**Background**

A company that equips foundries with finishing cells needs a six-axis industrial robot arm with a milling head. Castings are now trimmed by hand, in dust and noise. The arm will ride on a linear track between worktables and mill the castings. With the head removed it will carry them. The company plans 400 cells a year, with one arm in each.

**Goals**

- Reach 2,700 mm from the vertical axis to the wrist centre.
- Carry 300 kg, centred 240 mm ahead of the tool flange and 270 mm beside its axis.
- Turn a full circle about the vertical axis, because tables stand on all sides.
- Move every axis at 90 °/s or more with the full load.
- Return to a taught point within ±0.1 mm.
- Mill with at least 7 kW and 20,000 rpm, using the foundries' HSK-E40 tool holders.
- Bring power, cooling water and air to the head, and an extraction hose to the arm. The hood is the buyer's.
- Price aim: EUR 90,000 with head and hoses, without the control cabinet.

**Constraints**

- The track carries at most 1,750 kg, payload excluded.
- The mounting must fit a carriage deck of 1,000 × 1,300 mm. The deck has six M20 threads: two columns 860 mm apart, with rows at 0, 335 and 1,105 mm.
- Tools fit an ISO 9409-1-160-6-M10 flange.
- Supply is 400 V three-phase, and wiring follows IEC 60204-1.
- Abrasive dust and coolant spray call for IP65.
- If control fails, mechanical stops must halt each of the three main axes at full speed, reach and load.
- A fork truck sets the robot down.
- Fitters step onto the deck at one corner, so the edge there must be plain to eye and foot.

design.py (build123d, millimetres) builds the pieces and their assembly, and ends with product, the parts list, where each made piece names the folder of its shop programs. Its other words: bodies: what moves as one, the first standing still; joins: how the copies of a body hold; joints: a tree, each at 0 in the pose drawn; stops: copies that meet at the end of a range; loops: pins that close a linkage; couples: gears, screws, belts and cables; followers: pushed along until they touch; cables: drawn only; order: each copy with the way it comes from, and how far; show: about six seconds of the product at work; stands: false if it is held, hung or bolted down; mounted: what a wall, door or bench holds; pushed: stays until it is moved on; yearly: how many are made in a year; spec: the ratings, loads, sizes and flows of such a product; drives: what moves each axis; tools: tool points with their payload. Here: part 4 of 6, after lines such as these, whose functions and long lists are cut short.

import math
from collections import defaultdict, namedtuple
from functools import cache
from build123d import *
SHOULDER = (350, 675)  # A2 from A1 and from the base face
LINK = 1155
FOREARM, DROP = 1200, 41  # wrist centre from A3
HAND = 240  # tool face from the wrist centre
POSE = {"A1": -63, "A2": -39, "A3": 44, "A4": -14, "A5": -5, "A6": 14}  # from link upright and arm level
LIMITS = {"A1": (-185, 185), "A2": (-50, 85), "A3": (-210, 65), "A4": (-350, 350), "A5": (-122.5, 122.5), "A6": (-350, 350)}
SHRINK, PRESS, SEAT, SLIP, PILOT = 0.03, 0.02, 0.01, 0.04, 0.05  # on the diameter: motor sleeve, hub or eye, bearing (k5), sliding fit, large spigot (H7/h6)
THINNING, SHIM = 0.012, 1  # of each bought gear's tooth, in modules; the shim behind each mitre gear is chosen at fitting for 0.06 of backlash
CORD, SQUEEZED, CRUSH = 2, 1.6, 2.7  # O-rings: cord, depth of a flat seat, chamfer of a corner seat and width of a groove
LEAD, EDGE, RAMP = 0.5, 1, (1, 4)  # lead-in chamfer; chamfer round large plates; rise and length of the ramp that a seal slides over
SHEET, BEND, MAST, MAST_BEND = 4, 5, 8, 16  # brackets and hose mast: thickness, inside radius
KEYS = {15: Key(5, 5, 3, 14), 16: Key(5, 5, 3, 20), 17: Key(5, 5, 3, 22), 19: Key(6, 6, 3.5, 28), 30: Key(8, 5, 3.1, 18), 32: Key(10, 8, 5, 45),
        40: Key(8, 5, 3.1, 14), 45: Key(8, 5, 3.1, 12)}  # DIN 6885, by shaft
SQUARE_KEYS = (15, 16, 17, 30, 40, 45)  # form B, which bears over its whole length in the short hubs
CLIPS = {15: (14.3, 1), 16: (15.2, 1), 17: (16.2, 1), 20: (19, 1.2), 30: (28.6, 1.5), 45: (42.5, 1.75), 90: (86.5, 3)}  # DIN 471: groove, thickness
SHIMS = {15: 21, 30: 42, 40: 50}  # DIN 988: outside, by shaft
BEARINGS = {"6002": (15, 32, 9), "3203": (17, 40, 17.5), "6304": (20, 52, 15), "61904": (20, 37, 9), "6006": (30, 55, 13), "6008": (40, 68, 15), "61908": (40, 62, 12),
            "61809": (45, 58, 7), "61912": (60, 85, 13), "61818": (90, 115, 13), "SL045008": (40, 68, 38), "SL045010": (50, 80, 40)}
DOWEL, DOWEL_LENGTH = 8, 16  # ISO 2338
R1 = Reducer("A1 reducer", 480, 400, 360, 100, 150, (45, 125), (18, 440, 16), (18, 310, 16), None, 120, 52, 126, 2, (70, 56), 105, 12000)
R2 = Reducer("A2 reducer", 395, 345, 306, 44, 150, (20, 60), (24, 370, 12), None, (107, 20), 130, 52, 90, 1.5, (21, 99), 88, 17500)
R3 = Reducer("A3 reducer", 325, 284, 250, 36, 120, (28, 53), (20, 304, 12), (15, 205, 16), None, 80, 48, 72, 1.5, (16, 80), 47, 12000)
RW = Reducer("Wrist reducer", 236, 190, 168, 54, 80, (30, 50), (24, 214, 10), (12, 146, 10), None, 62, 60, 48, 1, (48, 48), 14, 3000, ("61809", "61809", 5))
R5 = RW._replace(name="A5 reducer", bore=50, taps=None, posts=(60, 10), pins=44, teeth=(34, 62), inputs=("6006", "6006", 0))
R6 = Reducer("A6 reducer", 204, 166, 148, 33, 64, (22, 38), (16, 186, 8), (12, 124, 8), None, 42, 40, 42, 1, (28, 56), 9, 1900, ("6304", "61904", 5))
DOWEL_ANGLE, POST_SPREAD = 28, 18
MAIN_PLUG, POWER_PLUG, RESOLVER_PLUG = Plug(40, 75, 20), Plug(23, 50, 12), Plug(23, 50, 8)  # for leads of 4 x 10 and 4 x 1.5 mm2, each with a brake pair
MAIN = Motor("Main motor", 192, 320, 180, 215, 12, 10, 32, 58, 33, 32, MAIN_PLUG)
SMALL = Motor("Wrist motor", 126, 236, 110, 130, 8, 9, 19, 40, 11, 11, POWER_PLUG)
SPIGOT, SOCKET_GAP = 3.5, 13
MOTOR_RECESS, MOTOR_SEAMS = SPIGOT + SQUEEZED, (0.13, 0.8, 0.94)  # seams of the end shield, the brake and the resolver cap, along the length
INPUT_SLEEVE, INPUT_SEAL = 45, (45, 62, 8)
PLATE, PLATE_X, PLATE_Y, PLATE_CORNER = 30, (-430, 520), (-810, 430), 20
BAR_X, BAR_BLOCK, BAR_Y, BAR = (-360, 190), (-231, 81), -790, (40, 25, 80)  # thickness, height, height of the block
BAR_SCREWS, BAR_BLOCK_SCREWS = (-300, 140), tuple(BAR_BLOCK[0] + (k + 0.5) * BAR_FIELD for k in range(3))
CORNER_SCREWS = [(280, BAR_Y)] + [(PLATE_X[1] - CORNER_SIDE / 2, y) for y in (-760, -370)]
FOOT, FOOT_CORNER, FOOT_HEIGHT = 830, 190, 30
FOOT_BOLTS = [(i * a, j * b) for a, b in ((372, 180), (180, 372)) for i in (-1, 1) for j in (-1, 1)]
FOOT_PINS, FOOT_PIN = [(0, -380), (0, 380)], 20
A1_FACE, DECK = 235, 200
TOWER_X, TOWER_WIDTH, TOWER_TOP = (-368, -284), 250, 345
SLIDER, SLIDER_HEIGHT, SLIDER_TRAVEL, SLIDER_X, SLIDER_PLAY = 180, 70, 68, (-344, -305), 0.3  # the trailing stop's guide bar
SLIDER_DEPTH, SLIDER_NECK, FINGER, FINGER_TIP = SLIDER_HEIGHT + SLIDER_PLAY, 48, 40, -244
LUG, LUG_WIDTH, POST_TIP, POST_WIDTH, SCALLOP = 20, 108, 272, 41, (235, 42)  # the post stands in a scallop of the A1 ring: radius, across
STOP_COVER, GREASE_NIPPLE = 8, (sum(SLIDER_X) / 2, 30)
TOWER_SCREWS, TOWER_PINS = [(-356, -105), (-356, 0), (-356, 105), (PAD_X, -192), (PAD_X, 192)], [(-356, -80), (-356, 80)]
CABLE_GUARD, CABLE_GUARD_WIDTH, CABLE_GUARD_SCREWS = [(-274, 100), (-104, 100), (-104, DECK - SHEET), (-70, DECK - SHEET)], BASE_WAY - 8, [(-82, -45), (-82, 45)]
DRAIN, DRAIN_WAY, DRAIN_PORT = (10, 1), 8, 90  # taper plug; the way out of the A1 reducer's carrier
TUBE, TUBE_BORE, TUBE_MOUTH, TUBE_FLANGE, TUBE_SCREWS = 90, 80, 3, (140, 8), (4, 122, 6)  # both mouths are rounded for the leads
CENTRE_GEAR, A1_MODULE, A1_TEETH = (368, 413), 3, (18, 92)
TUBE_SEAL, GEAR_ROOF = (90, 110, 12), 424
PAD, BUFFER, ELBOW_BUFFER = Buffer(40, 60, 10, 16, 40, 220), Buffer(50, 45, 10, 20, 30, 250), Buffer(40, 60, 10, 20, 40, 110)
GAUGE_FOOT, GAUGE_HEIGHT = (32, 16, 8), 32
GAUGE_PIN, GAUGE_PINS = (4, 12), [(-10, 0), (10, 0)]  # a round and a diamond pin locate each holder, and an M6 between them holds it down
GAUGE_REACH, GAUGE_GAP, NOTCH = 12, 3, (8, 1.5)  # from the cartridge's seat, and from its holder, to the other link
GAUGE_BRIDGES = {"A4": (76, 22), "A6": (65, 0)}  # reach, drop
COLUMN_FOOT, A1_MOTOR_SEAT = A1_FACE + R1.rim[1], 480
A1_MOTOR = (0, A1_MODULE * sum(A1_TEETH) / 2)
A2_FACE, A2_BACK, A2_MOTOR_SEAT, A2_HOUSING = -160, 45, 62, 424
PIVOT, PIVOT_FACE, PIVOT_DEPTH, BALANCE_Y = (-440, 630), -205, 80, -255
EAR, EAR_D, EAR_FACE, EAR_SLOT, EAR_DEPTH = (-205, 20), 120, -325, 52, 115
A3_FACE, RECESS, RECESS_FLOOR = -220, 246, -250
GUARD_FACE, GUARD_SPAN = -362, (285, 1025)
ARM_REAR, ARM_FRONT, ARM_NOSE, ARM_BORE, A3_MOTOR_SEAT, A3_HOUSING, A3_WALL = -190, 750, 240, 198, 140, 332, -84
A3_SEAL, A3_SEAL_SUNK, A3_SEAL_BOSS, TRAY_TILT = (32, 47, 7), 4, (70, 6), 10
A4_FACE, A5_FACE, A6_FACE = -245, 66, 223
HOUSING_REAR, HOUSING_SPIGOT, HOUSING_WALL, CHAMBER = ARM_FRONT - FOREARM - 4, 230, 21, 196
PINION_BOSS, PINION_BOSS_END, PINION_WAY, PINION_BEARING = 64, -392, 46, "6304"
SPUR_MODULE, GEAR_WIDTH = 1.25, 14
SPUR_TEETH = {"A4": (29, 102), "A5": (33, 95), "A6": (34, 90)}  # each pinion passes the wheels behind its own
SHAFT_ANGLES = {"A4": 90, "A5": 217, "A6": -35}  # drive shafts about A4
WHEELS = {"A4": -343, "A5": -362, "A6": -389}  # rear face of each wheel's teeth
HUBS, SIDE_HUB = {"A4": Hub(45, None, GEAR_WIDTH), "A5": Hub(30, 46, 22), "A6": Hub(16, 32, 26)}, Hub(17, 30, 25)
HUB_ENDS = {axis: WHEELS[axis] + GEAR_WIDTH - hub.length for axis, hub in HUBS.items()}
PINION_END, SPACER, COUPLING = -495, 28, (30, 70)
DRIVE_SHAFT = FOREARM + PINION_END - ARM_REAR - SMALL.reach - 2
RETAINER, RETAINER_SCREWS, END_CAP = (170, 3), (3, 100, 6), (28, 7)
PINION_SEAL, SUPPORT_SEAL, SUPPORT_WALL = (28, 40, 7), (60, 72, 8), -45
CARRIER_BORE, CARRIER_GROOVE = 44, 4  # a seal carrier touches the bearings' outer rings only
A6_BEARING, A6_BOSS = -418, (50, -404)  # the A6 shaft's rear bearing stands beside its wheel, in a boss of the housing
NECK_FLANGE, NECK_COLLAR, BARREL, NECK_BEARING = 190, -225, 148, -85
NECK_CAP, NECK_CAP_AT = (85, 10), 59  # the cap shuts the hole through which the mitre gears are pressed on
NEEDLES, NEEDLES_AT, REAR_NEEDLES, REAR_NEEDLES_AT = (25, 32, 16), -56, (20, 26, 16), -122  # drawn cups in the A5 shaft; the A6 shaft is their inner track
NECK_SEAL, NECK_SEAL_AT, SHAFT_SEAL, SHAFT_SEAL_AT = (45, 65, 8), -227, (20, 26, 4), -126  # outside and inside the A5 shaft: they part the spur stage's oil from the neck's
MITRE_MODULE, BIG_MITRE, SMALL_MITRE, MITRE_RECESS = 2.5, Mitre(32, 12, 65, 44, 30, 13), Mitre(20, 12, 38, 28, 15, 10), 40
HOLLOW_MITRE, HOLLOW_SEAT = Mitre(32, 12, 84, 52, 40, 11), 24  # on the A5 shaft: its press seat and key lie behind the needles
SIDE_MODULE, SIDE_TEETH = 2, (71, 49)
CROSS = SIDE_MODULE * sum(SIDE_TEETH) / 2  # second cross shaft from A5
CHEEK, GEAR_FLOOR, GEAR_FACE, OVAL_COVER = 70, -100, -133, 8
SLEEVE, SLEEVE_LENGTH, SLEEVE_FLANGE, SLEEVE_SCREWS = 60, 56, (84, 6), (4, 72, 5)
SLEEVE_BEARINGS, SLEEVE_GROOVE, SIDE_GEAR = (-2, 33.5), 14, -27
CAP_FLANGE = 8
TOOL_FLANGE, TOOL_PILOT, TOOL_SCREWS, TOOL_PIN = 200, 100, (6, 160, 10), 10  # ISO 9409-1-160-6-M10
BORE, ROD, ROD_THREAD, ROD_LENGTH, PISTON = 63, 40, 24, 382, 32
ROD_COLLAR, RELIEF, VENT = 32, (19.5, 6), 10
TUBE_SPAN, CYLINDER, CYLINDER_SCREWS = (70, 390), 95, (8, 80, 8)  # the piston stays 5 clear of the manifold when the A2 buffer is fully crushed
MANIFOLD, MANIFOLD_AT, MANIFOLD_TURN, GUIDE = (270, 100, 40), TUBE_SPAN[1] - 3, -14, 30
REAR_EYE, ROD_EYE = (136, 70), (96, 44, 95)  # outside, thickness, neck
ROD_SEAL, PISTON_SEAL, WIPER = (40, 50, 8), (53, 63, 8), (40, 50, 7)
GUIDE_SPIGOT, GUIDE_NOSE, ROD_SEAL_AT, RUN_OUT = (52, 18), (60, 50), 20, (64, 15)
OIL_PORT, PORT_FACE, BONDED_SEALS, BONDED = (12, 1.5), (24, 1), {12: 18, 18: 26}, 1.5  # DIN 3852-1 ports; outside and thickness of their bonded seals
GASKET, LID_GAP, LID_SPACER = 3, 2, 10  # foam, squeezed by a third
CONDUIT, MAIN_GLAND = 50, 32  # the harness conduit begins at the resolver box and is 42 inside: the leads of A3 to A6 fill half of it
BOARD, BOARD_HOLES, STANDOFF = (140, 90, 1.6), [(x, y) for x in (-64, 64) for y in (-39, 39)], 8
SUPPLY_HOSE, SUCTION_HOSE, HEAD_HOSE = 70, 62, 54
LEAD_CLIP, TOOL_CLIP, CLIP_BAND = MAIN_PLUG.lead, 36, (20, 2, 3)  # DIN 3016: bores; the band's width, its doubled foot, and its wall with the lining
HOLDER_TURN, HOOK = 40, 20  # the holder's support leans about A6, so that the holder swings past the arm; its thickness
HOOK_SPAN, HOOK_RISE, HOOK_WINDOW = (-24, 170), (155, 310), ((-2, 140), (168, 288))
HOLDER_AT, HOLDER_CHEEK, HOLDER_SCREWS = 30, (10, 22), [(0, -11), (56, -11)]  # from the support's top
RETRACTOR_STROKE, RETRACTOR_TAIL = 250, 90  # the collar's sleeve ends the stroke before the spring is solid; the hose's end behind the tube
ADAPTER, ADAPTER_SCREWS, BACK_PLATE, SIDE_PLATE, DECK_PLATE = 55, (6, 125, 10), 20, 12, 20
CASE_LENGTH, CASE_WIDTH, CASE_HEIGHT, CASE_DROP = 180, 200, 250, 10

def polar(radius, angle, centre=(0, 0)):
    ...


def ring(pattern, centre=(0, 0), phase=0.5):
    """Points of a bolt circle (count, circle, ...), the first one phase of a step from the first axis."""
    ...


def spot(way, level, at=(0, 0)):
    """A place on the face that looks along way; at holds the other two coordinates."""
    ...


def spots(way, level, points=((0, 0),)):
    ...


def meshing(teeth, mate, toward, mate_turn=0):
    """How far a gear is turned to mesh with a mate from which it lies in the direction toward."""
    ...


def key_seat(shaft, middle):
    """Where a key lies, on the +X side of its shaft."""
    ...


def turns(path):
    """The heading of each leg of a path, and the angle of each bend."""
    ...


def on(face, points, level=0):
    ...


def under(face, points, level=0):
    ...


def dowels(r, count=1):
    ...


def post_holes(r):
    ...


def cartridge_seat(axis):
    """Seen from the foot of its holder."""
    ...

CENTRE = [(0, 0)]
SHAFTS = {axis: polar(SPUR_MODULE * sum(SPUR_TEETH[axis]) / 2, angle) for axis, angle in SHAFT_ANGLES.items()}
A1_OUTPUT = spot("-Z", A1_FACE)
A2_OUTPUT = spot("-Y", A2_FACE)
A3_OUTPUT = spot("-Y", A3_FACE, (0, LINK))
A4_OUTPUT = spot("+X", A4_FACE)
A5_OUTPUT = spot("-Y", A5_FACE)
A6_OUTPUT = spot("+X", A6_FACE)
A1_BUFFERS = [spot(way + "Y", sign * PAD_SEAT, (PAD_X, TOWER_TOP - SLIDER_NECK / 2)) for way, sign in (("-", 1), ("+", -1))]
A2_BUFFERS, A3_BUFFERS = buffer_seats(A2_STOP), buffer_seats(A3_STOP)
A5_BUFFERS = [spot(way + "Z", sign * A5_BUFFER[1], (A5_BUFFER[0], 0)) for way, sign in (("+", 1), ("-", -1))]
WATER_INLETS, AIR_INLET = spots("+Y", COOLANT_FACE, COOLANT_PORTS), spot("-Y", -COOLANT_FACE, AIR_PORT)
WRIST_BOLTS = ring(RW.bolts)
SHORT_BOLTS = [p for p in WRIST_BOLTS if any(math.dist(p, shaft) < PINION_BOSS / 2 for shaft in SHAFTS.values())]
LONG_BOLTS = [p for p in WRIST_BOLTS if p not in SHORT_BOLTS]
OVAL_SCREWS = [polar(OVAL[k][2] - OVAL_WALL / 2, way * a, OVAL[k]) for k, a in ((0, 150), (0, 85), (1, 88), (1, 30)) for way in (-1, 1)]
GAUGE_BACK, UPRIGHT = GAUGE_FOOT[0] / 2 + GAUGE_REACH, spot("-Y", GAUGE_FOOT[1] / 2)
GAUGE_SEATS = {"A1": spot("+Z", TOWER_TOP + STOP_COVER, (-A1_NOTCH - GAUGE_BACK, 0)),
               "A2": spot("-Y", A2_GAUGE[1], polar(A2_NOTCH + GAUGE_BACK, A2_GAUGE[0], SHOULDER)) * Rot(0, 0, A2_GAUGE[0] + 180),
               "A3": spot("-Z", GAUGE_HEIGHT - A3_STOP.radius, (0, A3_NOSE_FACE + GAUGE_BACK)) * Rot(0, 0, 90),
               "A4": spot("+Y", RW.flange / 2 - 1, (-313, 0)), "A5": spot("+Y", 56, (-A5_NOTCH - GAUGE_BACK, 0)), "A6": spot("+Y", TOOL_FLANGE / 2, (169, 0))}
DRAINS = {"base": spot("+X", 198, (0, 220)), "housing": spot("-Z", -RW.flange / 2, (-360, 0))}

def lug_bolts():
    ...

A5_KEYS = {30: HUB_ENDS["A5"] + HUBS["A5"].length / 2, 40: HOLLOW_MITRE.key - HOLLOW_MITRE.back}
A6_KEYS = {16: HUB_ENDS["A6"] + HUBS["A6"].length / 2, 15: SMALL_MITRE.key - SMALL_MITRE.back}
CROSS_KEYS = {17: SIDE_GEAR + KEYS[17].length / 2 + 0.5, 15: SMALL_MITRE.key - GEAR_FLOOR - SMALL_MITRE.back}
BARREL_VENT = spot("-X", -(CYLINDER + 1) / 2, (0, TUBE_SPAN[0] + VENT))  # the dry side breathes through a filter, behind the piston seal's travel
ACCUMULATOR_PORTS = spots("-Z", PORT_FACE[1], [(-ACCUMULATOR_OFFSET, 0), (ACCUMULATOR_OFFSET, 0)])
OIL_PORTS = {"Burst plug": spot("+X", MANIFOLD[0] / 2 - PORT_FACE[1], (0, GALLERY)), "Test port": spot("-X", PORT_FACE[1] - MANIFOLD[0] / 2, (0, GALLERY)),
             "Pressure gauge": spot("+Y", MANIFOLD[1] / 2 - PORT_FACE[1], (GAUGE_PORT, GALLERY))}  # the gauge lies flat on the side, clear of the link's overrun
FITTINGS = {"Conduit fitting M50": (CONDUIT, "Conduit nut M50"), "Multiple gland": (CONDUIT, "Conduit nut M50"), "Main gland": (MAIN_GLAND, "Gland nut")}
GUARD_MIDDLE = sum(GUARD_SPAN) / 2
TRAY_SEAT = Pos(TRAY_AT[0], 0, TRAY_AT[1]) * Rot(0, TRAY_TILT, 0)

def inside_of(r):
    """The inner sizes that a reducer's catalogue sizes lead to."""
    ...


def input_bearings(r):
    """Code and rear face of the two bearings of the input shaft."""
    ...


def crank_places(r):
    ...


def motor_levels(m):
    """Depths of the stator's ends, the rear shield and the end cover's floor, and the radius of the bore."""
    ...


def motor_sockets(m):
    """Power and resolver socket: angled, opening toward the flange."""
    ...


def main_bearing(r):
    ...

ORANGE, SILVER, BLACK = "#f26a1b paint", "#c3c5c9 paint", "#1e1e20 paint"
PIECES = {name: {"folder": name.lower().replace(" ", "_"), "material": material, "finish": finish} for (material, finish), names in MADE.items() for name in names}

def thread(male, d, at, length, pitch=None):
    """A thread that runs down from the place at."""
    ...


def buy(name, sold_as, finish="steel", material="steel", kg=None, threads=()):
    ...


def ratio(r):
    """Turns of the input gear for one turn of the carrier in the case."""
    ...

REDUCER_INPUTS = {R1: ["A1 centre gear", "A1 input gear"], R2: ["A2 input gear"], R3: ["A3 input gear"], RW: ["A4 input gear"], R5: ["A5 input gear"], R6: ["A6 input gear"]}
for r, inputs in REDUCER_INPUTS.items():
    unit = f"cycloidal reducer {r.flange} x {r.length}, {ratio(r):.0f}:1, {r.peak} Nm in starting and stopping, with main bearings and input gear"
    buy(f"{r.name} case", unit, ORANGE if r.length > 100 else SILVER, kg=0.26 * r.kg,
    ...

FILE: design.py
for m, rating in ((MAIN, f"5.5 kW, {MAIN.torque} Nm at standstill, peak 90 Nm"), (SMALL, f"2.5 kW, {SMALL.torque} Nm at standstill, peak 30 Nm")):
    unit = f"AC servomotor 400 V {rating}, 4500 rpm, with 24 V holding brake and resolver"
    buy(f"{m.name} housing", unit, BLACK, "aluminium", 0.16 * m.kg)
    buy(f"{m.name} cover", unit, BLACK, "aluminium", 0.1 * m.kg,
        [thread(True, plug.thread, at * Pos(0, 0, 12), 12) for at, plug in zip(motor_sockets(m), (m.plug, RESOLVER_PLUG))])
    buy(f"{m.name} stator", unit, "copper", "copper", 0.39 * m.kg)
    for part, share in (("rotor", 0.23), ("brake", 0.09), ("bearing", 0.01), ("resolver", 0.01)):
        buy(f"{m.name} {part}", unit, kg=share * m.kg)

# Open bearings run in the gears' oil and let it through
BEARING_KINDS = {**dict.fromkeys(("6304", "3203", "6002", "61912"), "sealed ball"), **dict.fromkeys(("SL045008", "SL045010"), "sealed roller")}
for code, (bore, d, width) in BEARINGS.items():
    for race in ("inner", "outer"):
        buy(f"Bearing {code} {race}", f"{BEARING_KINDS.get(code, 'open ball')} bearing {code}, {bore} x {d} x {width}")
for shaft, (groove, thickness) in CLIPS.items():
    buy(f"Circlip {shaft}", f"circlip DIN 471 {shaft} x {thickness}", "blackened steel", "spring steel")
    PIECES[f"Circlip {shaft}"]["flexible"] = True
buy("Bore circlip", "circlip DIN 472 40 x 1.75", "blackened steel", "spring steel")
PIECES["Bore circlip"]["flexible"] = True
for shaft, d in SHIMS.items():
    buy(f"Shim {shaft}", f"shim ring DIN 988 {shaft} x {d} x {SHIM}, from a set in steps of 0.05")
for shaft in (19, *SQUARE_KEYS):
    buy(f"Key {shaft}", "parallel key DIN 6885 {form} {0} x {1} x {3}".format(*KEYS[shaft], form="AB"[shaft in SQUARE_KEYS]))
for name, sizes in (("Tube seal", TUBE_SEAL), ("A2 input seal", INPUT_SEAL), ("A3 input seal", A3_SEAL), ("Pinion seal", PINION_SEAL), ("Support seal", SUPPORT_SEAL)):
    buy(name, "lip seal {} x {} x {}".format(*sizes), "black rubber", "rubber FKM")
for name, sizes in (("Neck seal", NECK_SEAL), ("Shaft seal", SHAFT_SEAL)):
    buy(name, "double lip seal {} x {} x {}".format(*sizes), "black rubber", "rubber FKM")  # drawn with one lip
for name, sizes in (("Rod seal", ROD_SEAL), ("Piston seal", PISTON_SEAL)):
    buy(name, "hydraulic lip seal {} x {} x {}, 400 bar".format(*sizes), "black rubber", "rubber")  # polyurethane
buy("End cap", "rubber-coated sealing cap {} x {}".format(*END_CAP), "black rubber", "rubber NBR")
buy("Neck cap", "rubber-coated sealing cap {} x {}".format(*NECK_CAP), "black rubber", "rubber NBR")
buy("Flange plug", "taper screw plug DIN 906 M18 x 1.5", "zinc steel", threads=[thread(True, 18, Location(), 8)])
buy("Drain plug", "taper screw plug DIN 906 M10 x 1", "zinc steel", threads=[thread(True, DRAIN[0], Location(), 8, DRAIN[1])])
PORT_STUD = [thread(True, OIL_PORT[0], Location(), 12, OIL_PORT[1])]
buy("Burst plug", "rupture disc plug M12 x 1.5, 300 bar", "zinc steel", threads=PORT_STUD)
for size in BONDED_SEALS:
    buy(f"Bonded seal M{size}", f"bonded seal M{size}, steel ring with NBR lip, 400 bar", "zinc steel")
buy("Rod wiper", "cased wiper ring {} x {} x {}".format(*WIPER), "black rubber", "rubber NBR")
buy("Breather", "sintered bronze breather filter M5", "brass", "brass", threads=[thread(True, 5, Location(), 5)])
for name, medium in (("Coolant coupling", "water"), ("Air coupling", "air")):
    buy(name, f"self-sealing {medium} coupling, taper thread M18 x 1.5, with a tail for hose 10", "nickel", "brass", threads=[thread(True, 18, Location(), 22)])
buy("Terminal strip", "terminal strip for four motors, 630 V: 4 poles of 76 A for 10 mm2 at 10.16, and 12 of 41 A at 7.62", "#8a8d90 plastic", "PA6", 0.2)
buy("Signal strip", "pluggable, coded terminal strip for four brakes and resolvers, 160 V 8 A, 40 poles at 3.5", "#2f7d43 plastic", "PA6", 0.06)
for size in (6, 8):
    buy(f"Contact washer M{size}", f"toothed contact washer M{size}", "zinc steel")
buy("Earth lug", "tinned ring terminal M8, 16 mm2", "nickel", "copper")
buy("Lid spacer", f"spacer ring 6.4 x {LID_SPACER} x {LID_GAP}", "zinc steel")
for size in (18, 22):
    buy(f"Oil plug M{size}", f"magnetic screw plug DIN 908 M{size} x 1.5 with seal", "zinc steel", threads=[thread(True, size, Location(), 12)])
PLUGS = {MAIN_PLUG: "Main power plug", POWER_PLUG: "Power plug", RESOLVER_PLUG: "Resolver plug"}
for (plug, name), rating in zip(PLUGS.items(), ("power plug 630 V 70 A, for 10 mm2", "power plug 630 V 28 A", "resolver plug")):
    buy(name, f"keyed M{plug.thread} {rating}, IP67", "#2f7d43 plastic" if plug is RESOLVER_PLUG else "#e07a20 plastic", "zinc", 0.4 if plug is MAIN_PLUG else 0.11,
        [thread(False, plug.thread, Rot(180, 0, 0), 14)])
HOLDERS = {SUPPLY_HOSE: "Supply clamp", SUCTION_HOSE: "Suction clamp", CONDUIT: "Conduit clamp"}
for hose, name in HOLDERS.items():
    buy(name, f"hinged hose holder for conduit {hose}", "#d8d8d8 plastic" if hose == SUCTION_HOSE else "black plastic", "PA6")
buy("Lead clip", f"rubber-lined P-clip DIN 3016 for a lead of {LEAD_CLIP}, band {CLIP_BAND[0]}", "zinc steel", kg=0.03)
buy("Tool line clip", f"rubber-lined P-clip DIN 3016 {TOOL_CLIP}, band {CLIP_BAND[0]}, with a slit rubber insert for five lines", "zinc steel", kg=0.06)
buy("Head holder", f"ball-joint hose holder for conduit {HEAD_HOSE}, with a branch ring for three conduits and two hoses", "black plastic", "PA6")
for name, sizes in (("Needle bearing", NEEDLES), ("Rear needle bearing", REAR_NEEDLES)):
    buy(name, "drawn cup needle roller bearing HK {0}{2}, {0} x {1} x {2}".format(*sizes))
MITRES = {BIG_MITRE: "Large mitre gear", HOLLOW_MITRE: "Hollow mitre gear", SMALL_MITRE: "Small mitre gear"}
for m, name in MITRES.items():
    buy(name, f"mitre gear module {MITRE_MODULE}, {m.teeth} teeth, face {m.face}, bore {m.bore}, case-hardened and lapped")
for name, b, kg in (("Stop pad", PAD, 0.3), ("Axis buffer", BUFFER, 0.35), ("Elbow buffer", ELBOW_BUFFER, 0.25)):
    buy(name, f"one-shot steel crush buffer {b.d} x {b.height}, M{b.thread}, {b.kn} kN over {b.stroke} mm, {b.kn * b.stroke / 1000} kJ", "blackened steel", kg=kg,
        threads=[thread(True, b.thread, Location(), b.stud)])
buy("Wrist buffer", "polyurethane stop buffer 20 x 12, M6", "black rubber", "rubber", threads=[thread(True, 6, Location(), 9)])
buy("Grease nipple", "grease nipple DIN 71412 A M6", "zinc steel", threads=[thread(True, 6, Location(), 5.5)])
buy("Gauge cartridge", "zeroing gauge cartridge M8 with sprung feeler pin and cap", "zinc steel", threads=[thread(True, 8, Location(), 8)])
buy("Accumulator", "diaphragm accumulator 0.95 l, 330 bar, M18 x 1.5", BLACK, kg=4, threads=[thread(True, 18, Location(), 12)])
buy("Pressure gauge", "pressure gauge 63, 0 to 400 bar, M12 x 1.5 at the back", "stainless steel", kg=0.25, threads=PORT_STUD)
buy("Test port", "test coupling with stud M12 x 1.5 and cap", "zinc steel", threads=PORT_STUD)
buy("Cable gland", "cable gland M22 x 1.5, IP68", "nickel", "brass", threads=[thread(True, 22, Location(), 7)])
for (fitting, (size, nut)), kind in zip(FITTINGS.items(), ("conduit fitting", "cable gland with a sealing insert for five leads,", "cable gland")):
    buy(fitting, f"{kind} M{size} x 1.5, IP68", "black plastic", "PA6", threads=[thread(True, size, Location(), 15)])
    buy(nut, f"lock nut M{size} x 1.5", "black plastic", "PA6", threads=[thread(False, size, Pos(0, 0, 6), 6)])
buy("Motor socket", "keyed modular panel socket, size 24 B, 630 V: 9 pins of 70 A for 10 mm2, 12 of 25 A, 12 brake pins and earth, with gasket", "nickel", "zinc", 0.6)
buy("Tool socket", "keyed hybrid panel socket for 630 V 25 A and 24 V, with gasket", "nickel", "zinc", 0.15)
buy("Data socket", "keyed panel socket for data and 24 V 2 A, with gasket", "nickel", "zinc", 0.15)
buy("Board spacer", "spacer M3 x 8, male and female", "brass", "brass", threads=[thread(True, 3, Location(), 5), thread(False, 3, Pos(0, 0, STANDOFF), STANDOFF - 2)])
for name, finish, material, kg in (("Retractor", "black plastic", "PA6", 3.2), ("Retractor collar", "black plastic", "PA6", 0.4), ("Retractor spring", "steel", "spring steel", 0.7)):
    buy(name, f"hose retractor for conduit {HEAD_HOSE}, stroke {RETRACTOR_STROKE}, with clamp collar, return spring of 60 to 200 N and ball outlet", finish, material, kg)
buy("Valve terminal", "valve terminal, six valves 24 V 6 W", "#70747c paint", "aluminium", 2.4)
buy("Spindle body", "water-cooled motor spindle 400 V 8 kW 24000 rpm HSK-E40", "stainless steel", kg=21)
buy("Spindle rotor", "water-cooled motor spindle 400 V 8 kW 24000 rpm HSK-E40", "stainless steel", kg=5)
PIECES.update({name: {"bought": sold_as} for name, sold_as in (
    ("Foot bolt", "ISO4017 M24x60"), ("Foot washer", "ISO7089 M24"), ("Set screw", "ISO4026 M6x6"), ("Nut", "ISO4032 M8"),
    ("Dowel", f"ISO2338 {DOWEL}x{DOWEL_LENGTH}"), ("Foot pin", f"ISO2338 {FOOT_PIN}x40"), ("Gauge pin", "ISO2338 {}x{}".format(*GAUGE_PIN)))})
for name, sizes in (("Diamond foot pin", (FOOT_PIN, 40)), ("Diamond dowel", (DOWEL, DOWEL_LENGTH)), ("Diamond gauge pin", GAUGE_PIN), ("Tool pin", (TOOL_PIN, 20))):
    buy(name, "diamond locating pin {} x {}, hardened and ground".format(*sizes))
PIECES["Piston rod"]["threads"] = [thread(True, ROD_THREAD, Pos(0, 0, z), PISTON - 1 - RELIEF[1]) for z in (-RELIEF[1], ROD_LENGTH + PISTON - 1)]
PIECES["Piston"]["threads"] = [thread(False, ROD_THREAD, Pos(0, 0, PISTON), PISTON)]
PIECES["Rod eye"]["threads"] = [thread(False, ROD_THREAD, spot("-X", -ROD_EYE[2]), 36)]

# ---------------------------------------------------------------- the links' frames
ON_BASE = Pos(0, 0, PLATE)
ON_COLUMN = ON_BASE * Rot(0, 0, POSE["A1"])
ON_LINK = ON_COLUMN * Pos(SHOULDER[0], 0, SHOULDER[1]) * Rot(0, POSE["A2"], 0)
ON_ARM = ON_LINK * Pos(0, 0, LINK) * Rot(0, POSE["A3"], 0)
ON_WRIST = ON_ARM * Pos(FOREARM, 0, -DROP)
ON_NECK = ON_WRIST * Rot(POSE["A4"], 0, 0)
ON_HEAD = ON_NECK * Rot(0, POSE["A5"], 0)
ON_TOOL = ON_HEAD * Rot(POSE["A6"], 0, 0)
ON_CASE = ON_TOOL * Pos(HAND + ADAPTER + BACK_PLATE, 0, -CASE_DROP)
ON_HOOK = ON_TOOL * Pos(HAND, 0, 0) * Rot(HOLDER_TURN, 0, 0)
ON_HOLDER = ON_HOOK * Pos(HOLDER_AT, 0, HOOK_RISE[1])
ON_TRAY = ON_ARM * TRAY_SEAT
ON_GUARD = ON_LINK * spot("-Y", GUARD_FACE, (0, GUARD_MIDDLE))
REAR_PIVOT, ROD_PIVOT = ON_COLUMN * spot("-Y", BALANCE_Y, PIVOT), ON_LINK * spot("-Y", BALANCE_Y, EAR)
ROD_REACH = (ROD_PIVOT.position - REAR_PIVOT.position).length
ON_EYE = Plane(REAR_PIVOT.position, x_dir=ROD_PIVOT.position - REAR_PIVOT.position, z_dir=Plane(REAR_PIVOT).z_dir).location
ON_CYLINDER = ON_EYE * spot("+X", 0) * Rot(0, 0, MANIFOLD_TURN)
FLIP = Rot(180, 0, 0)

# ---------------------------------------------------------------- copies, bodies, joints and order, as the robot is put together
PLACES, WHERE, BODIES = defaultdict(list), {}, defaultdict(list, base=[])
JOINS, JOINTS, COUPLES, LOOPS, DRIVES, BENCHES = [], [], [], [], [], [[]]


def up(z):
    return Pos(0, 0, z)


def spin(angle):
    return Rot(0, 0, angle)


def along(frame, x=0, y=0, z=1):
    return list((frame * Pos(x, y, z)).position - frame.position)


def within(frame, places):
    return [frame * at for at in places]


def place(piece, body, places):
    names = []
    for at in places if isinstance(places, list) else [places]:
        PLACES[piece].append(at)
        names.append(f"{piece}-{len(PLACES[piece])}")
        WHERE[names[-1]] = at
    BODIES[body] += names
    return names


def put(names, travel, frame=None, **how):
    """A step: the copies come from travel along the z of frame, which is their own if none is given."""
    way = along(frame or WHERE[names[0]], z=math.copysign(1, travel))
    BENCHES[-1].append({"put": names, **(how or {"from": way, "travel": abs(travel)})})
    return names


def fit(piece, body, places, travel, pressed=None, after=None):
    """Places copies and puts them in, one step for each direction; after lists further moves, from its place outward."""
    names, ways = place(piece, body, places), defaultdict(list)
    for name in names:
        ways[tuple(round(v, 3) for v in along(WHERE[name]))].append(name)
    for group in ways.values():
        put(group, travel, **({"path": [along(WHERE[group[0]], z=travel), *after]} if after else {}))
    if pressed:
        join(names, pressed)
    return names


def join(names, other, how="press"):
    JOINS.extend([name, other[0], how] for name in names)


def screws(size, length, body, places, travel=None, after=None):
    name = f"Screw M{size}x{length}"
    PIECES[name] = {"bought": f"ISO4762 M{size}x{length}"}
    return fit(name, body, places, travel or length + 2, after=after)


def o_ring(bore, body, at, travel, cord=CORD):
    name = f"O-ring {bore:g}x{cord:g}"
    PIECES[name] = {"bought": f"ORING {bore:g}x{cord:g}"}
    fit(name, body, at, travel)


def case_ring(r, body, case, travel, near=False):
    """The O-ring in the corner between a reducer's flange and its spigot."""
    o_ring(r.body - 1, body, case * up(0.45 * CORD - r.rim[0] if near else -0.45 * CORD - r.rim[1]), travel)


def groove_ring(bore, body, groove, travel):
    """The O-ring round a sleeve, which seals it in its bore."""
    o_ring(bore - 2 * CORD, body, groove * up(CRUSH / 2), travel)

def pin_pair(piece, body, face, points, level, travel, host):
    """A round pin and a diamond pin, which takes up the scatter of their distance."""
    (heading,), _ = turns(points)
    first, second = on(face, points, level)
    fit(piece, body, first, travel, host)
    fit(f"Diamond {piece.lower()}", body, second * spin(heading), travel, host)


def clocking_pin(body, output, r, host, head=Location()):
    """Beside a reducer's spigot, a diamond pin sets only the angle; head turns it over where the link holds its shank."""
    fit("Diamond dowel", body, output * spin(DOWEL_ANGLE) * Pos(r.dowel, 0) * head * up(-DOWEL_LENGTH / 2), 20, host)


def gauge_pins(axis, body, frame, host):
    pin_pair("Gauge pin", body, frame * GAUGE_SEATS[axis], GAUGE_PINS, -GAUGE_PIN[1] / 2, 20, host)


def gauge(axis, body, frame, host=None):
    """Without a host, its pins are in already."""
    seat, bridge = frame * GAUGE_SEATS[axis], axis in GAUGE_BRIDGES
    if host:
        gauge_pins(axis, body, frame, host)
    put(place(f"{axis} gauge bridge" if bridge else "Gauge block", body, seat * UPRIGHT), 50, seat)
    screws(6, 20 if bridge else 16, body, on(seat, CENTRE, GAUGE_REACH if bridge else GAUGE_FOOT[2]))
    fit("Gauge cartridge", body, seat * cartridge_seat(axis), GAUGE_REACH, after=[along(seat, z=50)])


def aside():
    """Begins a group that is built on a bench of its own."""
    BENCHES.append([])


def bring(name, travel, frame, **how):
    steps = BENCHES.pop()
    BENCHES[-1].append({"group": name, "steps": steps})
    put([f"@{name}"], travel, frame, **how)


def hinge(name, parent, body, frame, **more):
    JOINTS.append({"name": name, "type": "hinge", "on": parent, "moves": body, "at": list(frame.position), "axis": along(frame), **more})


def main_axis(name, parent, body, frame):
    hinge(name, parent, body, frame, range=[limit - POSE[name] for limit in LIMITS[name]], after={other: 0 for other in POSE if other != name})


def couple(follows, drive, turns, between, unit=False):
    COUPLES.append({"follows": follows, "drive": drive, "ratio": turns, "between": between, **({"unit": True} if unit else {})})


def keyed(wheel, shaft, frame, d, level):
    """A wheel meshes in one link and its shaft in the next: the key between them adds that joint's turn, as a wrist's axes are coupled."""
    LOOPS.append({"between": [wheel, shaft], "at": list((frame * Pos(d / 2, 0, level + GEAR_WIDTH / 2)).position), "axis": along(frame)})


def bearing(code, frame, travel, shaft_body, housing_body):
    inner, outer = place(f"Bearing {code} inner", shaft_body, frame), place(f"Bearing {code} outer", housing_body, frame)
    put(inner + outer, travel)
    return inner, outer


def keys(shaft, body, frame, middles, host, after=None):
    fit(f"Key {shaft}", body, [frame * key_seat(shaft, z) for z in middles], 4 if after else 8, host, after)


def circlip(shaft, body, frame, travel=-12):
    fit(f"Circlip {shaft}", body, frame * up(-CLIPS[shaft][1] - 0.1), travel)


def mitre(m, body, apex, shaft, travel):
    """Shim, key and mitre gear, which is pressed on cold."""
    fit(f"Shim {m.bore}", body, apex * up(m.back), travel)
    keys(m.bore, body, apex, [m.back - m.key], shaft, [along(apex, z=travel)])
    return fit(MITRES[m], body, apex, travel, shaft)


def input_shaft(r, placed, output, carrier_body, shaft, body):
    """A wrist reducer takes its rear bearing and crank gears, then the input shaft from the rear and the other bearing from the front."""
    (rear, low), (front, high) = input_bearings(r)
    put(placed.unit, 10)
    if r is R5:
        pin_pair("Dowel", carrier_body, output, dowels(r, 2), -DOWEL_LENGTH / 2, 20, placed.unit)
    races = [bearing(rear, output * up(low), -30, body, carrier_body)]
    put(placed.gears, -15)
    put(shaft, -110)
    races.append(bearing(front, output * up(high), 50, body, carrier_body))
    for inner, outer in races:
        join(inner, shaft)
        join(outer, placed.unit)
    if r.inputs[2]:
        circlip(BEARINGS[front][0], body, output * up(-r.inputs[2]) * FLIP)


Placed = namedtuple("Placed", "unit gears sun")


def reducer(axis, r, output, carrier_body, case, case_body, sense):
    """Places a reducer in its pose. sense is 1 if the joint turns the case forward about the output's z. sun: how far the input gear is turned."""
    size, (x, y, _) = inside_of(r), along(output.inverse() * case, 1, 0, 0)
    crank_turn = r.pins * math.degrees(math.atan2(y, x))
    carrier = place(f"{r.name} carrier", carrier_body, output)
    unit = carrier + place(f"{r.name} case", case_body, case) + place(f"{r.name} seal", case_body, case * up(size.seal[0]))
    races = [up(size.races[0][0]), up(size.races[1][1] - main_bearing(r)[2])]
    unit += place(f"{r.name} inner race", carrier_body, within(output, races)) + place(f"{r.name} outer race", case_body, within(case, races))
    gears, cranks = [], []
    for k, at in enumerate(on(output, crank_places(r)), 1):
        name = f"{axis} crank {k}"
        cranks += place(f"{r.name} crank", name, at * spin(crank_turn))
        gears += place(f"{r.name} gear", name, at * spin(crank_turn))
        hinge(name, carrier_body, name, at * up(size.races[0][0] + 3))
    for k, (low, high) in enumerate(size.discs):
        name, centre = f"{axis} disc {k + 1}", output * Pos(*polar(size.throw, crank_turn + 90 + 180 * k), (low + high) / 2)
        disc = place(f"{r.name} disc", name, centre * Rot(180 * k, 0, 0))
        hinge(name, f"{axis} crank 1", name, centre * Pos(r.cranks, 0))
        couple(name, axis, -sense * r.pins, disc + unit[1:2], True)
        unit += disc
    for k, crank in enumerate(cranks, 1):
        couple(f"{axis} crank {k}", name, -1, [crank] + disc, True)
    return Placed(unit + cranks, gears, -crank_turn * r.teeth[1] / r.teeth[0])


SIDE_RATIO = -SIDE_TEETH[1] / SIDE_TEETH[0]
SPUR_RATIOS = {axis: wheel / pinion for axis, (pinion, wheel) in SPUR_TEETH.items()}
RATIOS = {"A1": ratio(R1) * A1_TEETH[1] / A1_TEETH[0], "A2": ratio(R2), "A3": ratio(R3),
          "A4": ratio(RW) * SPUR_RATIOS["A4"], "A5": (ratio(R5) - 1) * SPUR_RATIOS["A5"], "A6": ratio(R6) * -SIDE_RATIO * SPUR_RATIOS["A6"]}
EFFICIENCY = 0.84
PEAKS = {axis: r.peak for axis, r in zip(POSE, REDUCER_INPUTS)}  # what the reducers bear in starting and stopping
SPEEDS = {"A1": 105, "A2": 101, "A3": 107, "A4": 122, "A5": 113, "A6": 175}
PAYLOAD, LOAD_CENTRE = 300, ON_TOOL * Pos(HAND + 240, 270, 0)
MOTORS = {}


def motor(axis, m, body, frame, rotor):
    """Places a motor with its flange at frame. The joint's rated torque is the motor's continuous torque after the gearing."""
    _, back, _, floor, _ = motor_levels(m)
    name = f"{axis} rotor"
    unit = [place(f"{m.name} {part}", body, frame)[0] for part in ("housing", "stator", "cover", "brake")] + place(f"{m.name} rotor", name, rotor)
    DRIVES.append({"joint": axis, "by": [unit[1], unit[4]], "rated": 10 * int(m.torque * RATIOS[axis] * EFFICIENCY / 10), "peak": PEAKS[axis], "speed": SPEEDS[axis], "brake": True})
    unit += place(f"{m.name} bearing", body, [frame * up(-17.9), frame * up(back - 17)]) + place(f"{m.name} resolver", body, frame * up(floor))
    hinge(name, body, name, rotor * up(-10))
    MOTORS[axis] = (body, list(zip((m.plug, RESOLVER_PLUG), within(frame, motor_sockets(m)))))
    return unit


def motor_screws(m, body, frame):
    screws(m.screw, 25, body, under(frame, ring((4, m.circle)), -m.ears), m.length + 30)


def motor_ring(m, body, frame):
    o_ring(m.pilot - 2 * CORD, body, frame * up(SPIGOT + SQUEEZED / 2), -10)


def main_motor(axis, body, frame, rotor, travel):
    motor_ring(MAIN, body, frame)
    aside()
    unit = put(motor(axis, MAIN, body, frame, rotor), -10)
    gear = fit(f"{axis} input gear", f"{axis} rotor", rotor, 70, unit[4:])
    bring(f"{axis} motor", -travel, frame)
    motor_screws(MAIN, body, frame)
    return gear


main_axis("A1", "base", "column", ON_BASE * up(A1_FACE + 35))
main_axis("A2", "column", "link arm", ON_LINK * spot("+Y", A2_FACE + 35))
main_axis("A3", "link arm", "arm", ON_ARM * spot("+Y", A3_FACE + 28))
main_axis("A4", "arm", "wrist neck", ON_WRIST * spot("+X", A4_FACE - 18))
main_axis("A5", "wrist neck", "swivel head", ON_NECK * spot("+Y", 0))
main_axis("A6", "swivel head", "tool", ON_HEAD * spot("+X", A6_FACE - 14))

# Screws are class 10.9, those of the motors 8.8. They and the piston rod go in with thread locker, which also seals through holes;
# earth studs and lid screws go in dry, on toothed washers.
# The reducers' output faces and the oval cover are bedded in flange sealant; neither compound is drawn

# Carriage plate, base, A1 and column
plate = fit("Carriage plate", "base", Location(), 10)
fit("End bar", "base", spot("-Y", BAR_Y + BAR[0] / 2, (0, PLATE)), 50)
fit("Corner edge", "base", up(PLATE), 50)
screws(12, 50, "base", spots("+Z", PLATE + BAR[1], [(x, BAR_Y) for x in BAR_SCREWS] + CORNER_SCREWS))
screws(12, 100, "base", spots("+Z", PLATE + BAR[2], [(x, BAR_Y) for x in BAR_BLOCK_SCREWS]))
pin_pair("Foot pin", "base", ON_BASE, FOOT_PINS, -20, 30, plate)
aside()
output = ON_BASE * A1_OUTPUT
a1 = reducer("A1", R1, output, "base", ON_COLUMN * A1_OUTPUT, "column", -1)
put(a1.unit + a1.gears, -10)
case_ring(R1, "column", ON_COLUMN * A1_OUTPUT, -30)
o_ring(R1.bore, "base", output * up(-2), 10, 3.5)
tube = fit("Cable tube", "base", ON_BASE * up(A1_FACE), -230)
screws(6, 16, "base", on(output, ring(TUBE_SCREWS), TUBE_FLANGE[1]))
lower = bearing("61818", ON_BASE * up(CENTRE_GEAR[0]), 90, "base", "A1 centre gear")
centre_gear = fit("A1 centre gear", "A1 centre gear", ON_BASE * spin(-a1.sun), 90)
upper = bearing("61818", ON_BASE * up(CENTRE_GEAR[1] - BEARINGS["61818"][2]), 60, "base", "A1 centre gear")
join(lower[0] + upper[0], tube)
join(lower[1] + upper[1], centre_gear)
circlip(TUBE, "base", ON_BASE * up(CENTRE_GEAR[1]) * FLIP, -40)
hinge("A1 centre gear", "base", "A1 centre gear", ON_BASE * up(CENTRE_GEAR[0] + 6))
couple("A1 centre gear", "A1 crank 1", R1.teeth[1] / R1.teeth[0], centre_gear + a1.gears[:1], True)
aside()
column = fit("Column", "column", ON_COLUMN, 10)
fit("Tube seal", "column", ON_COLUMN * up(GEAR_ROOF), -90, column)
fit("A2 input seal", "column", ON_COLUMN * spot("+Y", A2_MOTOR_SEAT - MOTOR_RECESS - 20, SHOULDER), 40, column)
bring("column", 120, ON_COLUMN)
fit("Stop lug", "column", ON_COLUMN * up(A1_FACE + R1.rim[0] - LUG), -50)
screws(16, 130, "column", on(ON_COLUMN * A1_OUTPUT, lug_bolts(), LUG - R1.rim[0]))
screws(16, 110, "column", on(ON_COLUMN * A1_OUTPUT, [p for p in ring(R1.bolts) if p not in lug_bolts()], -R1.rim[0]))
clocking_pin("base", output, R1, a1.unit)
base = fit("Base", "base", ON_BASE, -150)
screws(16, 60, "base", on(output, ring(R1.taps), A1_FACE - DECK))
fit("Drain plug", "base", ON_BASE * DRAINS["base"], 12)
fit("Coolant coupling", "base", within(ON_BASE, WATER_INLETS), 40)
fit("Air coupling", "base", ON_BASE * AIR_INLET, 40)
fit("Cable guard", "base", ON_BASE, -210)
screws(8, 16, "base", under(ON_BASE, CABLE_GUARD_SCREWS, DECK - SHEET))
bring("turret", 60, ON_BASE)
for at in on(ON_BASE, FOOT_BOLTS, FOOT_HEIGHT + 2):
    fit("Foot washer", "base", at, 10)
    fit("Foot bolt", "base", at * up(4), 62)
pads = fit("Stop pad", "base", within(ON_BASE, A1_BUFFERS), PAD.stud + 2, after=[along(ON_BASE, z=60)])
fit("Stop slider", "trailing stop", ON_BASE * up(TOWER_TOP), 80)
slot = ON_BASE * Pos(sum(SLIDER_X) / 2, 0, TOWER_TOP - SLIDER_DEPTH)
JOINTS.append({"name": "trailing stop", "type": "slide", "on": "base", "moves": "trailing stop", "at": list((slot * up(10)).position), "axis": [0, 1, 0], "range": [-SLIDER_TRAVEL, SLIDER_TRAVEL]})
pin_pair("Dowel", "base", ON_BASE, TOWER_PINS, TOWER_TOP - DOWEL_LENGTH / 2, 20, base)
aside()
gauge_pins("A1", "base", ON_BASE, fit("Stop cover", "base", ON_BASE * up(TOWER_TOP), 12))
bring("stop cover", 12, ON_BASE)
screws(8, 20, "base", on(ON_BASE, TOWER_SCREWS, TOWER_TOP + STOP_COVER))
fit("Grease nipple", "base", on(ON_BASE, [GREASE_NIPPLE], TOWER_TOP + STOP_COVER), 10)
gauge("A1", "base", ON_BASE)
fit("Axis buffer", "column", within(ON_COLUMN, A2_BUFFERS), 25)

# A2 and link arm; the crank gears go on over the carrier's screws
aside()
link = fit("Link arm", "link arm", ON_LINK, 10)
output, case = ON_LINK * A2_OUTPUT, ON_COLUMN * spot("-Y", A2_FACE, SHOULDER)
clocking_pin("link arm", output, R2, link, FLIP)
clocking_pin("link arm", ON_LINK * A3_OUTPUT, R3, link, FLIP)
a2 = reducer("A2", R2, output, "link arm", case, "column", 1)
put(a2.unit, -40)
screws(20, 140, "link arm", under(output, post_holes(R2), inside_of(R2).end + R2.posts[1] + 1))
put(a2.gears, -30)
case_ring(R2, "column", case, -95)
bring("link arm", 150, output)
screws(12, 180, "column", under(case, ring(R2.bolts), A2_FACE - A2_BACK))
gauge("A2", "column", ON_COLUMN, column)

# A3 and arm
aside()
arm = fit("Arm", "arm", ON_ARM, 10)
output, case = ON_LINK * A3_OUTPUT, ON_ARM * spot("-Y", A3_FACE)
fit("A3 input seal", "arm", case * up(-R3.length - 3 - A3_SEAL_SUNK) * FLIP, -90, arm)
a3 = reducer("A3", R3, output, "link arm", case, "arm", -1)
case_ring(R3, "arm", case, 10)
put(a3.unit + a3.gears, 90)
screws(12, 50, "arm", on(case, ring(R3.bolts), -R3.rim[0]))
fit("Elbow buffer", "arm", within(ON_ARM, A3_BUFFERS), 25)
gauge("A3", "arm", ON_ARM, arm)
bring("arm", -60, output)
screws(16, 55, "link arm", on(output, ring(R3.taps), A3_FACE - RECESS_FLOOR))

# Wrist: the reducers set how far each shaft is turned
a4 = reducer("A4", RW, ON_NECK * A4_OUTPUT, "wrist neck", ON_WRIST * A4_OUTPUT, "arm", -1)
a5 = reducer("A5", R5, ON_NECK * A5_OUTPUT, "wrist neck", ON_HEAD * A5_OUTPUT, "swivel head", -1)
a6 = reducer("A6", R6, ON_TOOL * A6_OUTPUT, "tool", ON_HEAD * A6_OUTPUT, "swivel head", -1)
A6_TURN = POSE["A6"] + a6.sun
WHEEL_TURNS = {"A4": POSE["A4"] + a4.sun, "A5": POSE["A4"] - a5.sun, "A6": POSE["A4"] + 180 / SMALL_MITRE.teeth - A6_TURN * SIDE_RATIO - POSE["A5"]}
WHEEL_BODIES = {"A4": "A4 shaft", "A5": "A5 wheel", "A6": "A6 wheel"}
AXIS = ON_WRIST * spot("+X", 0)
COAXIAL = {axis: AXIS * spin(turn) for axis, turn in WHEEL_TURNS.items()}
LINES = {axis: AXIS * Pos(y, z) * spin(meshing(*SPUR_TEETH[axis], SHAFT_ANGLES[axis], WHEEL_TURNS[axis])) for axis, (y, z) in SHAFTS.items()}
aside()
neck = fit("Wrist neck", "wrist neck", ON_NECK, 10)
clocking_pin("wrist neck", ON_NECK * A4_OUTPUT, RW, neck, FLIP)
aside()
a5_shaft = fit("A5 shaft", "A5 shaft", COAXIAL["A5"], 10)
fit("Shaft seal", "A5 shaft", AXIS * up(SHAFT_SEAL_AT), 95, a5_shaft)
fit("Rear needle bearing", "A5 shaft", AXIS * up(REAR_NEEDLES_AT), 90, a5_shaft)
fit("Needle bearing", "A5 shaft", AXIS * up(NEEDLES_AT), 25, a5_shaft)
front = bearing("61908", AXIS * up(NECK_BEARING - BEARINGS["61908"][2]), 70, "A5 shaft", "wrist neck")
keys(30, "A5 shaft", COAXIAL["A5"], [A5_KEYS[30]], a5_shaft)
bring("A5 shaft", -230, AXIS)
fit("Neck seal", "wrist neck", AXIS * up(NECK_SEAL_AT), -160, neck)
rear = bearing("6008", AXIS * up(A4_FACE), -150, "A5 shaft", "wrist neck")
join(front[0] + rear[0], a5_shaft)
join(front[1] + rear[1], neck)
a5_pinion = mitre(HOLLOW_MITRE, "A5 shaft", COAXIAL["A5"] * FLIP, a5_shaft, -170)
aside()
a4_input = place("A4 input gear", "A4 shaft", COAXIAL["A4"] * up(A4_FACE))
input_shaft(RW, a4, ON_NECK * A4_OUTPUT, "wrist neck", a4_input, "A4 shaft")
keys(45, "A4 shaft", COAXIAL["A4"], [WHEELS["A4"] + GEAR_WIDTH / 2], a4_input)
fit("A4 wheel", "A4 shaft", COAXIAL["A4"] * up(WHEELS["A4"]), -25, a4_input)
circlip(45, "A4 shaft", AXIS * up(WHEELS["A4"]))
bring("A4 reducer", -150, AXIS)
for point in ring(RW.taps):
    screws(10, 35, "wrist neck", on(ON_NECK * A4_OUTPUT, [point], NECK_COLLAR - A4_FACE), after=[along(ON_NECK * A4_OUTPUT, *point, 0)])
fit("A5 wheel", "A5 wheel", COAXIAL["A5"] * up(WHEELS["A5"] + GEAR_WIDTH) * FLIP, 35)
circlip(30, "A5 shaft", AXIS * up(HUB_ENDS["A5"]))
aside()
a6_shaft = fit("A6 shaft", "A6 shaft", COAXIAL["A6"], 10)
a6_pinion = mitre(SMALL_MITRE, "A6 shaft", COAXIAL["A6"] * FLIP, a6_shaft, -25)
bring("A6 shaft", 545, AXIS)
fit("Neck cap", "wrist neck", ON_NECK * spot("+X", NECK_CAP_AT - NECK_CAP[1]), 35, neck)
keys(16, "A6 shaft", COAXIAL["A6"], [A6_KEYS[16]], a6_shaft)
fit("A6 wheel", "A6 wheel", COAXIAL["A6"] * up(WHEELS["A6"] + GEAR_WIDTH) * FLIP, 100)
circlip(16, "A6 shaft", AXIS * up(HUB_ENDS["A6"]), -60)
circlip(15, "A6 shaft", AXIS * up(A6_BEARING + BEARINGS["6002"][2] + CLIPS[15][1] + 0.1), -20)
case_ring(RW, "arm", ON_WRIST * A4_OUTPUT, -170)
housing = place("Wrist housing", "arm", ON_WRIST)
put(housing, -190, AXIS)
screws(10, 40, "arm", on(ON_WRIST * A4_OUTPUT, SHORT_BOLTS, -RW.rim[0]))
inner, outer = bearing("6002", AXIS * up(A6_BEARING), -55, "A6 shaft", "arm")
join(inner, a6_shaft)
join(outer, housing)
circlip(15, "A6 shaft", AXIS * up(A6_BEARING), -45)
fit("Distance sleeve", "arm", AXIS * up(HOUSING_REAR), -45)
for axis, line in LINES.items():
    aside()
    body, width = f"{axis} rotor", BEARINGS[PINION_BEARING][2]
    pinion = fit(f"{axis} pinion", body, line, 10)
    front = bearing(PINION_BEARING, line * up(HOUSING_REAR + width + SPACER), -110, body, "arm")
    aside()
    seat = line * up(HOUSING_REAR + width)
    carrier = fit("Seal carrier", "arm", seat, 10)
    fit("Pinion seal", "arm", seat * up(SPACER / 2) * FLIP, -25, carrier)
    groove_ring(BEARINGS[PINION_BEARING][1], "arm", seat * up(CARRIER_GROOVE), -10)
    bring(f"{axis} seal carrier", -100, AXIS)
    fit("Bearing spacer", body, seat, -100, pinion)
    rear = bearing(PINION_BEARING, line * up(HOUSING_REAR), -60, body, "arm")
    join(front[0] + rear[0], pinion)
    join(front[1] + rear[1], housing)
    circlip(20, body, line * up(HOUSING_REAR), -50)
    keys(19, body, line, [PINION_END + 17], pinion)
    bring(f"{axis} pinion", -140, AXIS)
o_ring(BEARINGS["6002"][1] - 0.5, "arm", AXIS * up(HOUSING_REAR + SQUEEZED / 2), -10)
retainer = fit("Bearing retainer", "arm", AXIS * up(HOUSING_REAR - RETAINER[1]), -50)
fit("End cap", "arm", AXIS * up(HOUSING_REAR) * FLIP, 10, retainer)
screws(6, 16, "arm", under(AXIS, ring(RETAINER_SCREWS, phase=0.25), HOUSING_REAR - RETAINER[1]))
# The drive shafts are coupled to the pinions in the open, and go into the arm with the wrist
for axis, line in LINES.items():
    body, end = f"{axis} rotor", COUPLING[1] / 2 - 1
    start = line * up(ARM_REAR - FOREARM + SMALL.reach + 1)
    couplings = [start * up(end) * FLIP, start * up(DRIVE_SHAFT - end)]
    near, far = spots("-X", -6 - (19 - SLIP) / 2, [(0, COUPLING[1] / 4), (0, 3 * COUPLING[1] / 4)])
    aside()
    shaft = fit("Drive shaft", body, start, 10)
    keys(19, body, start, (end / 2, DRIVE_SHAFT - end / 2), shaft)
    fit("Coupling", body, couplings, 40)
    fit("Set screw", body, [at * near for at in couplings], 8)
    bring(f"{axis} drive shaft", -45, AXIS)
    fit("Set screw", body, couplings[1] * far, 8)
bring("wrist", 980, AXIS)
screws(10, 200, "arm", on(ON_WRIST * A4_OUTPUT, LONG_BOLTS, -RW.rim[0]))

# Swivel head, A5 and A6
fit("Support seal", "wrist neck", ON_NECK * spot("-Y", SUPPORT_WALL + 0.5), 30, neck)
support, outer = bearing("61912", ON_NECK * spot("+Y", -A5_FACE), -20, "swivel head", "wrist neck")
join(outer, neck)
head = place("Swivel head", "swivel head", ON_HEAD)
put(head, 220, ON_HEAD * A6_OUTPUT)
case_ring(R5, "swivel head", ON_HEAD * A5_OUTPUT, -10, near=True)
aside()
output = ON_NECK * A5_OUTPUT
a5_input = place("A5 input gear", "A5 input", output * spin(a5.sun))
input_shaft(R5, a5, output, "wrist neck", a5_input, "A5 input")
a5_wheel = mitre(BIG_MITRE, "A5 input", output * up(A5_FACE) * spin(a5.sun + 180 / BIG_MITRE.teeth) * FLIP, a5_input, -30)
bring("A5 reducer", -90, output)
screws(10, 75, "wrist neck", under(output, post_holes(R5), inside_of(R5).end + R5.posts[1] + 1))
cap = ON_HEAD * spot("+Y", A5_FACE + RW.rim[1])
case_ring(R5, "swivel head", ON_HEAD * A5_OUTPUT, -40)
fit("Round cover", "swivel head", cap, 40)
screws(10, 45, "swivel head", on(cap, WRIST_BOLTS[::2], CAP_FLANGE))
a6_gears, a6_mitres, sleeves = [], [], []
for name, x, turn, gear, body in (("first cross shaft", 0, A6_TURN * SIDE_RATIO, "Large side gear", "side gear"),
                                  ("second cross shaft", CROSS, A6_TURN, "Small side gear", "second cross shaft")):
    seat = ON_HEAD * spot("+Y", GEAR_FLOOR, (x, 0))
    aside()
    shaft = fit("Cross shaft", name, seat * spin(turn), 10)
    races = [bearing("3203", seat * up(level), travel, name, "swivel head") for level, travel in zip(SLEEVE_BEARINGS, (-50, 50))]
    keys(17, name, seat * spin(turn), [CROSS_KEYS[17]], shaft)
    sleeves += fit("Bearing sleeve", "swivel head", seat, -100)
    join(races[0][0] + races[1][0], shaft)
    join(races[0][1] + races[1][1], sleeves[-1:])
    fit("Bore circlip", "swivel head", seat * up(SLEEVE_BEARINGS[1] + BEARINGS["3203"][2]), 40)
    groove_ring(SLEEVE, "swivel head", seat * up(SLEEVE_GROOVE), 70)
    a6_mitres += mitre(SMALL_MITRE, name, seat * spin(turn) * up(-GEAR_FLOOR) * FLIP, shaft, -25)
    bring(name, -120, seat)
    screws(5, 16, "swivel head", under(seat, ring(SLEEVE_SCREWS), -SLEEVE_FLANGE[1]))
    a6_gears += fit(gear, body, seat * spin(turn) * up(SIDE_GEAR), -35, shaft if body == name else None)
    circlip(SIDE_HUB.bore, name, seat * up(SIDE_GEAR))
    hinge(body, "swivel head", body, seat * up(SIDE_GEAR + GEAR_WIDTH / 2))
    if body != name:
        hinge(name, "wrist neck", name, seat * up(3))
        keyed(body, name, seat * spin(turn), SIDE_HUB.bore, SIDE_GEAR)
join(support, sleeves)
cover = ON_HEAD * spot("-Y", GEAR_FACE)
fit("Oval cover", "swivel head", cover, 20)
screws(6, 20, "swivel head", on(cover, OVAL_SCREWS, OVAL_COVER))
case_ring(R6, "swivel head", ON_HEAD * A6_OUTPUT, 10)
aside()
output = ON_TOOL * A6_OUTPUT
a6_input = place("A6 input gear", "A6 input", output * spin(a6.sun))
input_shaft(R6, a6, output, "tool", a6_input, "A6 input")
a6_wheel = mitre(SMALL_MITRE, "A6 input", ON_HEAD * spot("+X", CROSS) * spin(A6_TURN + 180 / SMALL_MITRE.teeth), a6_input, -25)
bring("A6 reducer", 70, output)
screws(8, 30, "swivel head", on(ON_HEAD * A6_OUTPUT, ring(R6.bolts), -R6.rim[0]))
clocking_pin("tool", output, R6, a6.unit)
flange = fit("Tool flange", "tool", output, 20)
screws(8, 20, "tool", on(output, ring(R6.taps), HAND - A6_FACE - 9))
fit("Flange plug", "tool", output * up(HAND - A6_FACE - 8), 20)
fit("Wrist buffer", "wrist neck", within(ON_NECK, A5_BUFFERS), 15)

hinge("A4 shaft", "arm", "A4 shaft", AXIS * up(A4_FACE - 8))
hinge("A5 shaft", "wrist neck", "A5 shaft", AXIS * up(A4_FACE + 5))
hinge("A6 shaft", "wrist neck", "A6 shaft", AXIS * up(-MITRE_RECESS - 6))
hinge("A5 input", "wrist neck", "A5 input", ON_NECK * spot("+Y", A5_FACE + 6))
hinge("A6 input", "swivel head", "A6 input", ON_HEAD * spot("+X", A6_FACE - 10))
couple("A4 shaft", "A4", ratio(RW), ["A4 input gear-1"] + a4.gears[:1], True)
couple("A5 input", "A5 crank 1", R5.teeth[1] / R5.teeth[0], a5_input + a5.gears[:1], True)
couple("A5 shaft", "A5 input", 1, a5_pinion + a5_wheel)
couple("A6 input", "A6", ratio(R6), a6_input + a6.gears[:1], True)
couple("second cross shaft", "A6 input", 1, a6_mitres[1:] + a6_wheel)
couple("side gear", "second cross shaft", SIDE_RATIO, a6_gears)
couple("A6 shaft", "first cross shaft", -1, a6_pinion + a6_mitres[:1])
for axis in ("A5", "A6"):
    hinge(f"{axis} wheel", "arm", f"{axis} wheel", AXIS * up(WHEELS[axis] + GEAR_WIDTH / 2))
    keyed(f"{axis} wheel", f"{axis} shaft", COAXIAL[axis], HUBS[axis].bore, WHEELS[axis])

# Motors
pinion_turn = meshing(*A1_TEETH, 90, -a1.sun - POSE["A1"])
seat = ON_COLUMN * spot("-Z", A1_MOTOR_SEAT, A1_MOTOR)
gear = main_motor("A1", "column", seat * spin(180), seat * spin(-pinion_turn), 100)
couple("A1 rotor", "A1", -RATIOS["A1"], gear + centre_gear, True)
gear = main_motor("A2", "column", ON_COLUMN * spot("-Y", A2_MOTOR_SEAT, SHOULDER) * spin(180), ON_LINK * spot("-Y", A2_MOTOR_SEAT) * spin(a2.sun), 100)
couple("A2 rotor", "A2", -ratio(R2), gear + a2.gears[:1], True)
gear = main_motor("A3", "arm", ON_ARM * spot("-Y", A3_MOTOR_SEAT) * spin(90), ON_LINK * spot("-Y", A3_MOTOR_SEAT, (0, LINK)) * spin(a3.sun), 270)
couple("A3 rotor", "A3", ratio(R3), gear + a3.gears[:1], True)
for (axis, line), sockets in zip(LINES.items(), (90, -90, 0)):
    body, rear = f"{axis} rotor", ARM_REAR - FOREARM
    seat = AXIS * Pos(*SHAFTS[axis], rear) * spin(sockets)
    motor_ring(SMALL, "arm", seat)
    put(motor(axis, SMALL, "arm", seat, line * up(rear)), -50)
    motor_screws(SMALL, "arm", seat)
    couple(body, WHEEL_BODIES[axis], -SPUR_RATIOS[axis], [f"{axis} pinion-1", f"{axis} wheel-1"])
DRIVES[4]["with"] = DRIVES[5]["with"] = "A4"

# Counterbalance: 153 bar with the link upright, 208 with it lowered, 245 at most in a fast move
aside()

barrel = fit("Cylinder barrel", "cylinder", ON_CYLINDER, 10)
eye = put(place("Cylinder eye", "cylinder", ON_EYE), -20, ON_CYLINDER)
join(eye, barrel, "weld")  # MAG fillet weld
rear, outer = bearing("SL045010", ON_EYE * up(-BEARINGS["SL045010"][2] / 2), 70, "column", "cylinder")
join(outer, eye)
aside()
rod_start = ON_CYLINDER * up(ROD_REACH - ROD_EYE[2] - ROD_LENGTH)
fit("Piston rod", "rod", rod_start, 10)
o_ring(ROD_COLLAR, "rod", rod_start * up(SQUEEZED / 2), -40)
fit("Piston", "rod", rod_start * up(-PISTON), -35)
fit("Piston seal", "rod", rod_start * up(-(PISTON + PISTON_SEAL[2]) / 2), -25)
bring("piston", 280, ON_CYLINDER)
o_ring(BORE + 2 * RAMP[0], "cylinder", ON_CYLINDER * up(TUBE_SPAN[1] - SQUEEZED / 2), 260)
block_at = ON_CYLINDER * up(MANIFOLD_AT)
manifold = fit("Manifold", "cylinder", block_at, 260)
aside()
seat = block_at * up(MANIFOLD[2])
guide = fit("Rod guide", "cylinder", seat, 10)
fit("Rod seal", "cylinder", seat * up(ROD_SEAL_AT), 35)
fit("Rod wiper", "cylinder", seat * up(GUIDE_NOSE[1]) * FLIP, -10, guide)
o_ring(GUIDE_SPIGOT[0] - 1, "cylinder", seat * up(-0.45 * CORD), -35)
bring("rod guide", 250, seat)
screws(8, 80, "cylinder", on(block_at, ring(CYLINDER_SCREWS), MANIFOLD[2] + GUIDE))
rod_eye = put(place("Rod eye", "rod", ON_EYE * Pos(ROD_REACH, 0)), 40, ON_CYLINDER)
inner, outer = bearing("SL045008", ROD_PIVOT * up(-BEARINGS["SL045008"][2] / 2), 50, "link arm", "rod")
join(outer, rod_eye)
for name, size, port in [("Accumulator", 18, at) for at in ACCUMULATOR_PORTS] + [(name, OIL_PORT[0], at) for name, at in OIL_PORTS.items()]:
    fit(f"Bonded seal M{size}", "cylinder", block_at * port, 10)
    fit(name, "cylinder", block_at * port * up(BONDED), 15)
fit("Breather", "cylinder", ON_CYLINDER * BARREL_VENT, 10)
seat = ON_COLUMN * spot("-Y", PIVOT_FACE, PIVOT)
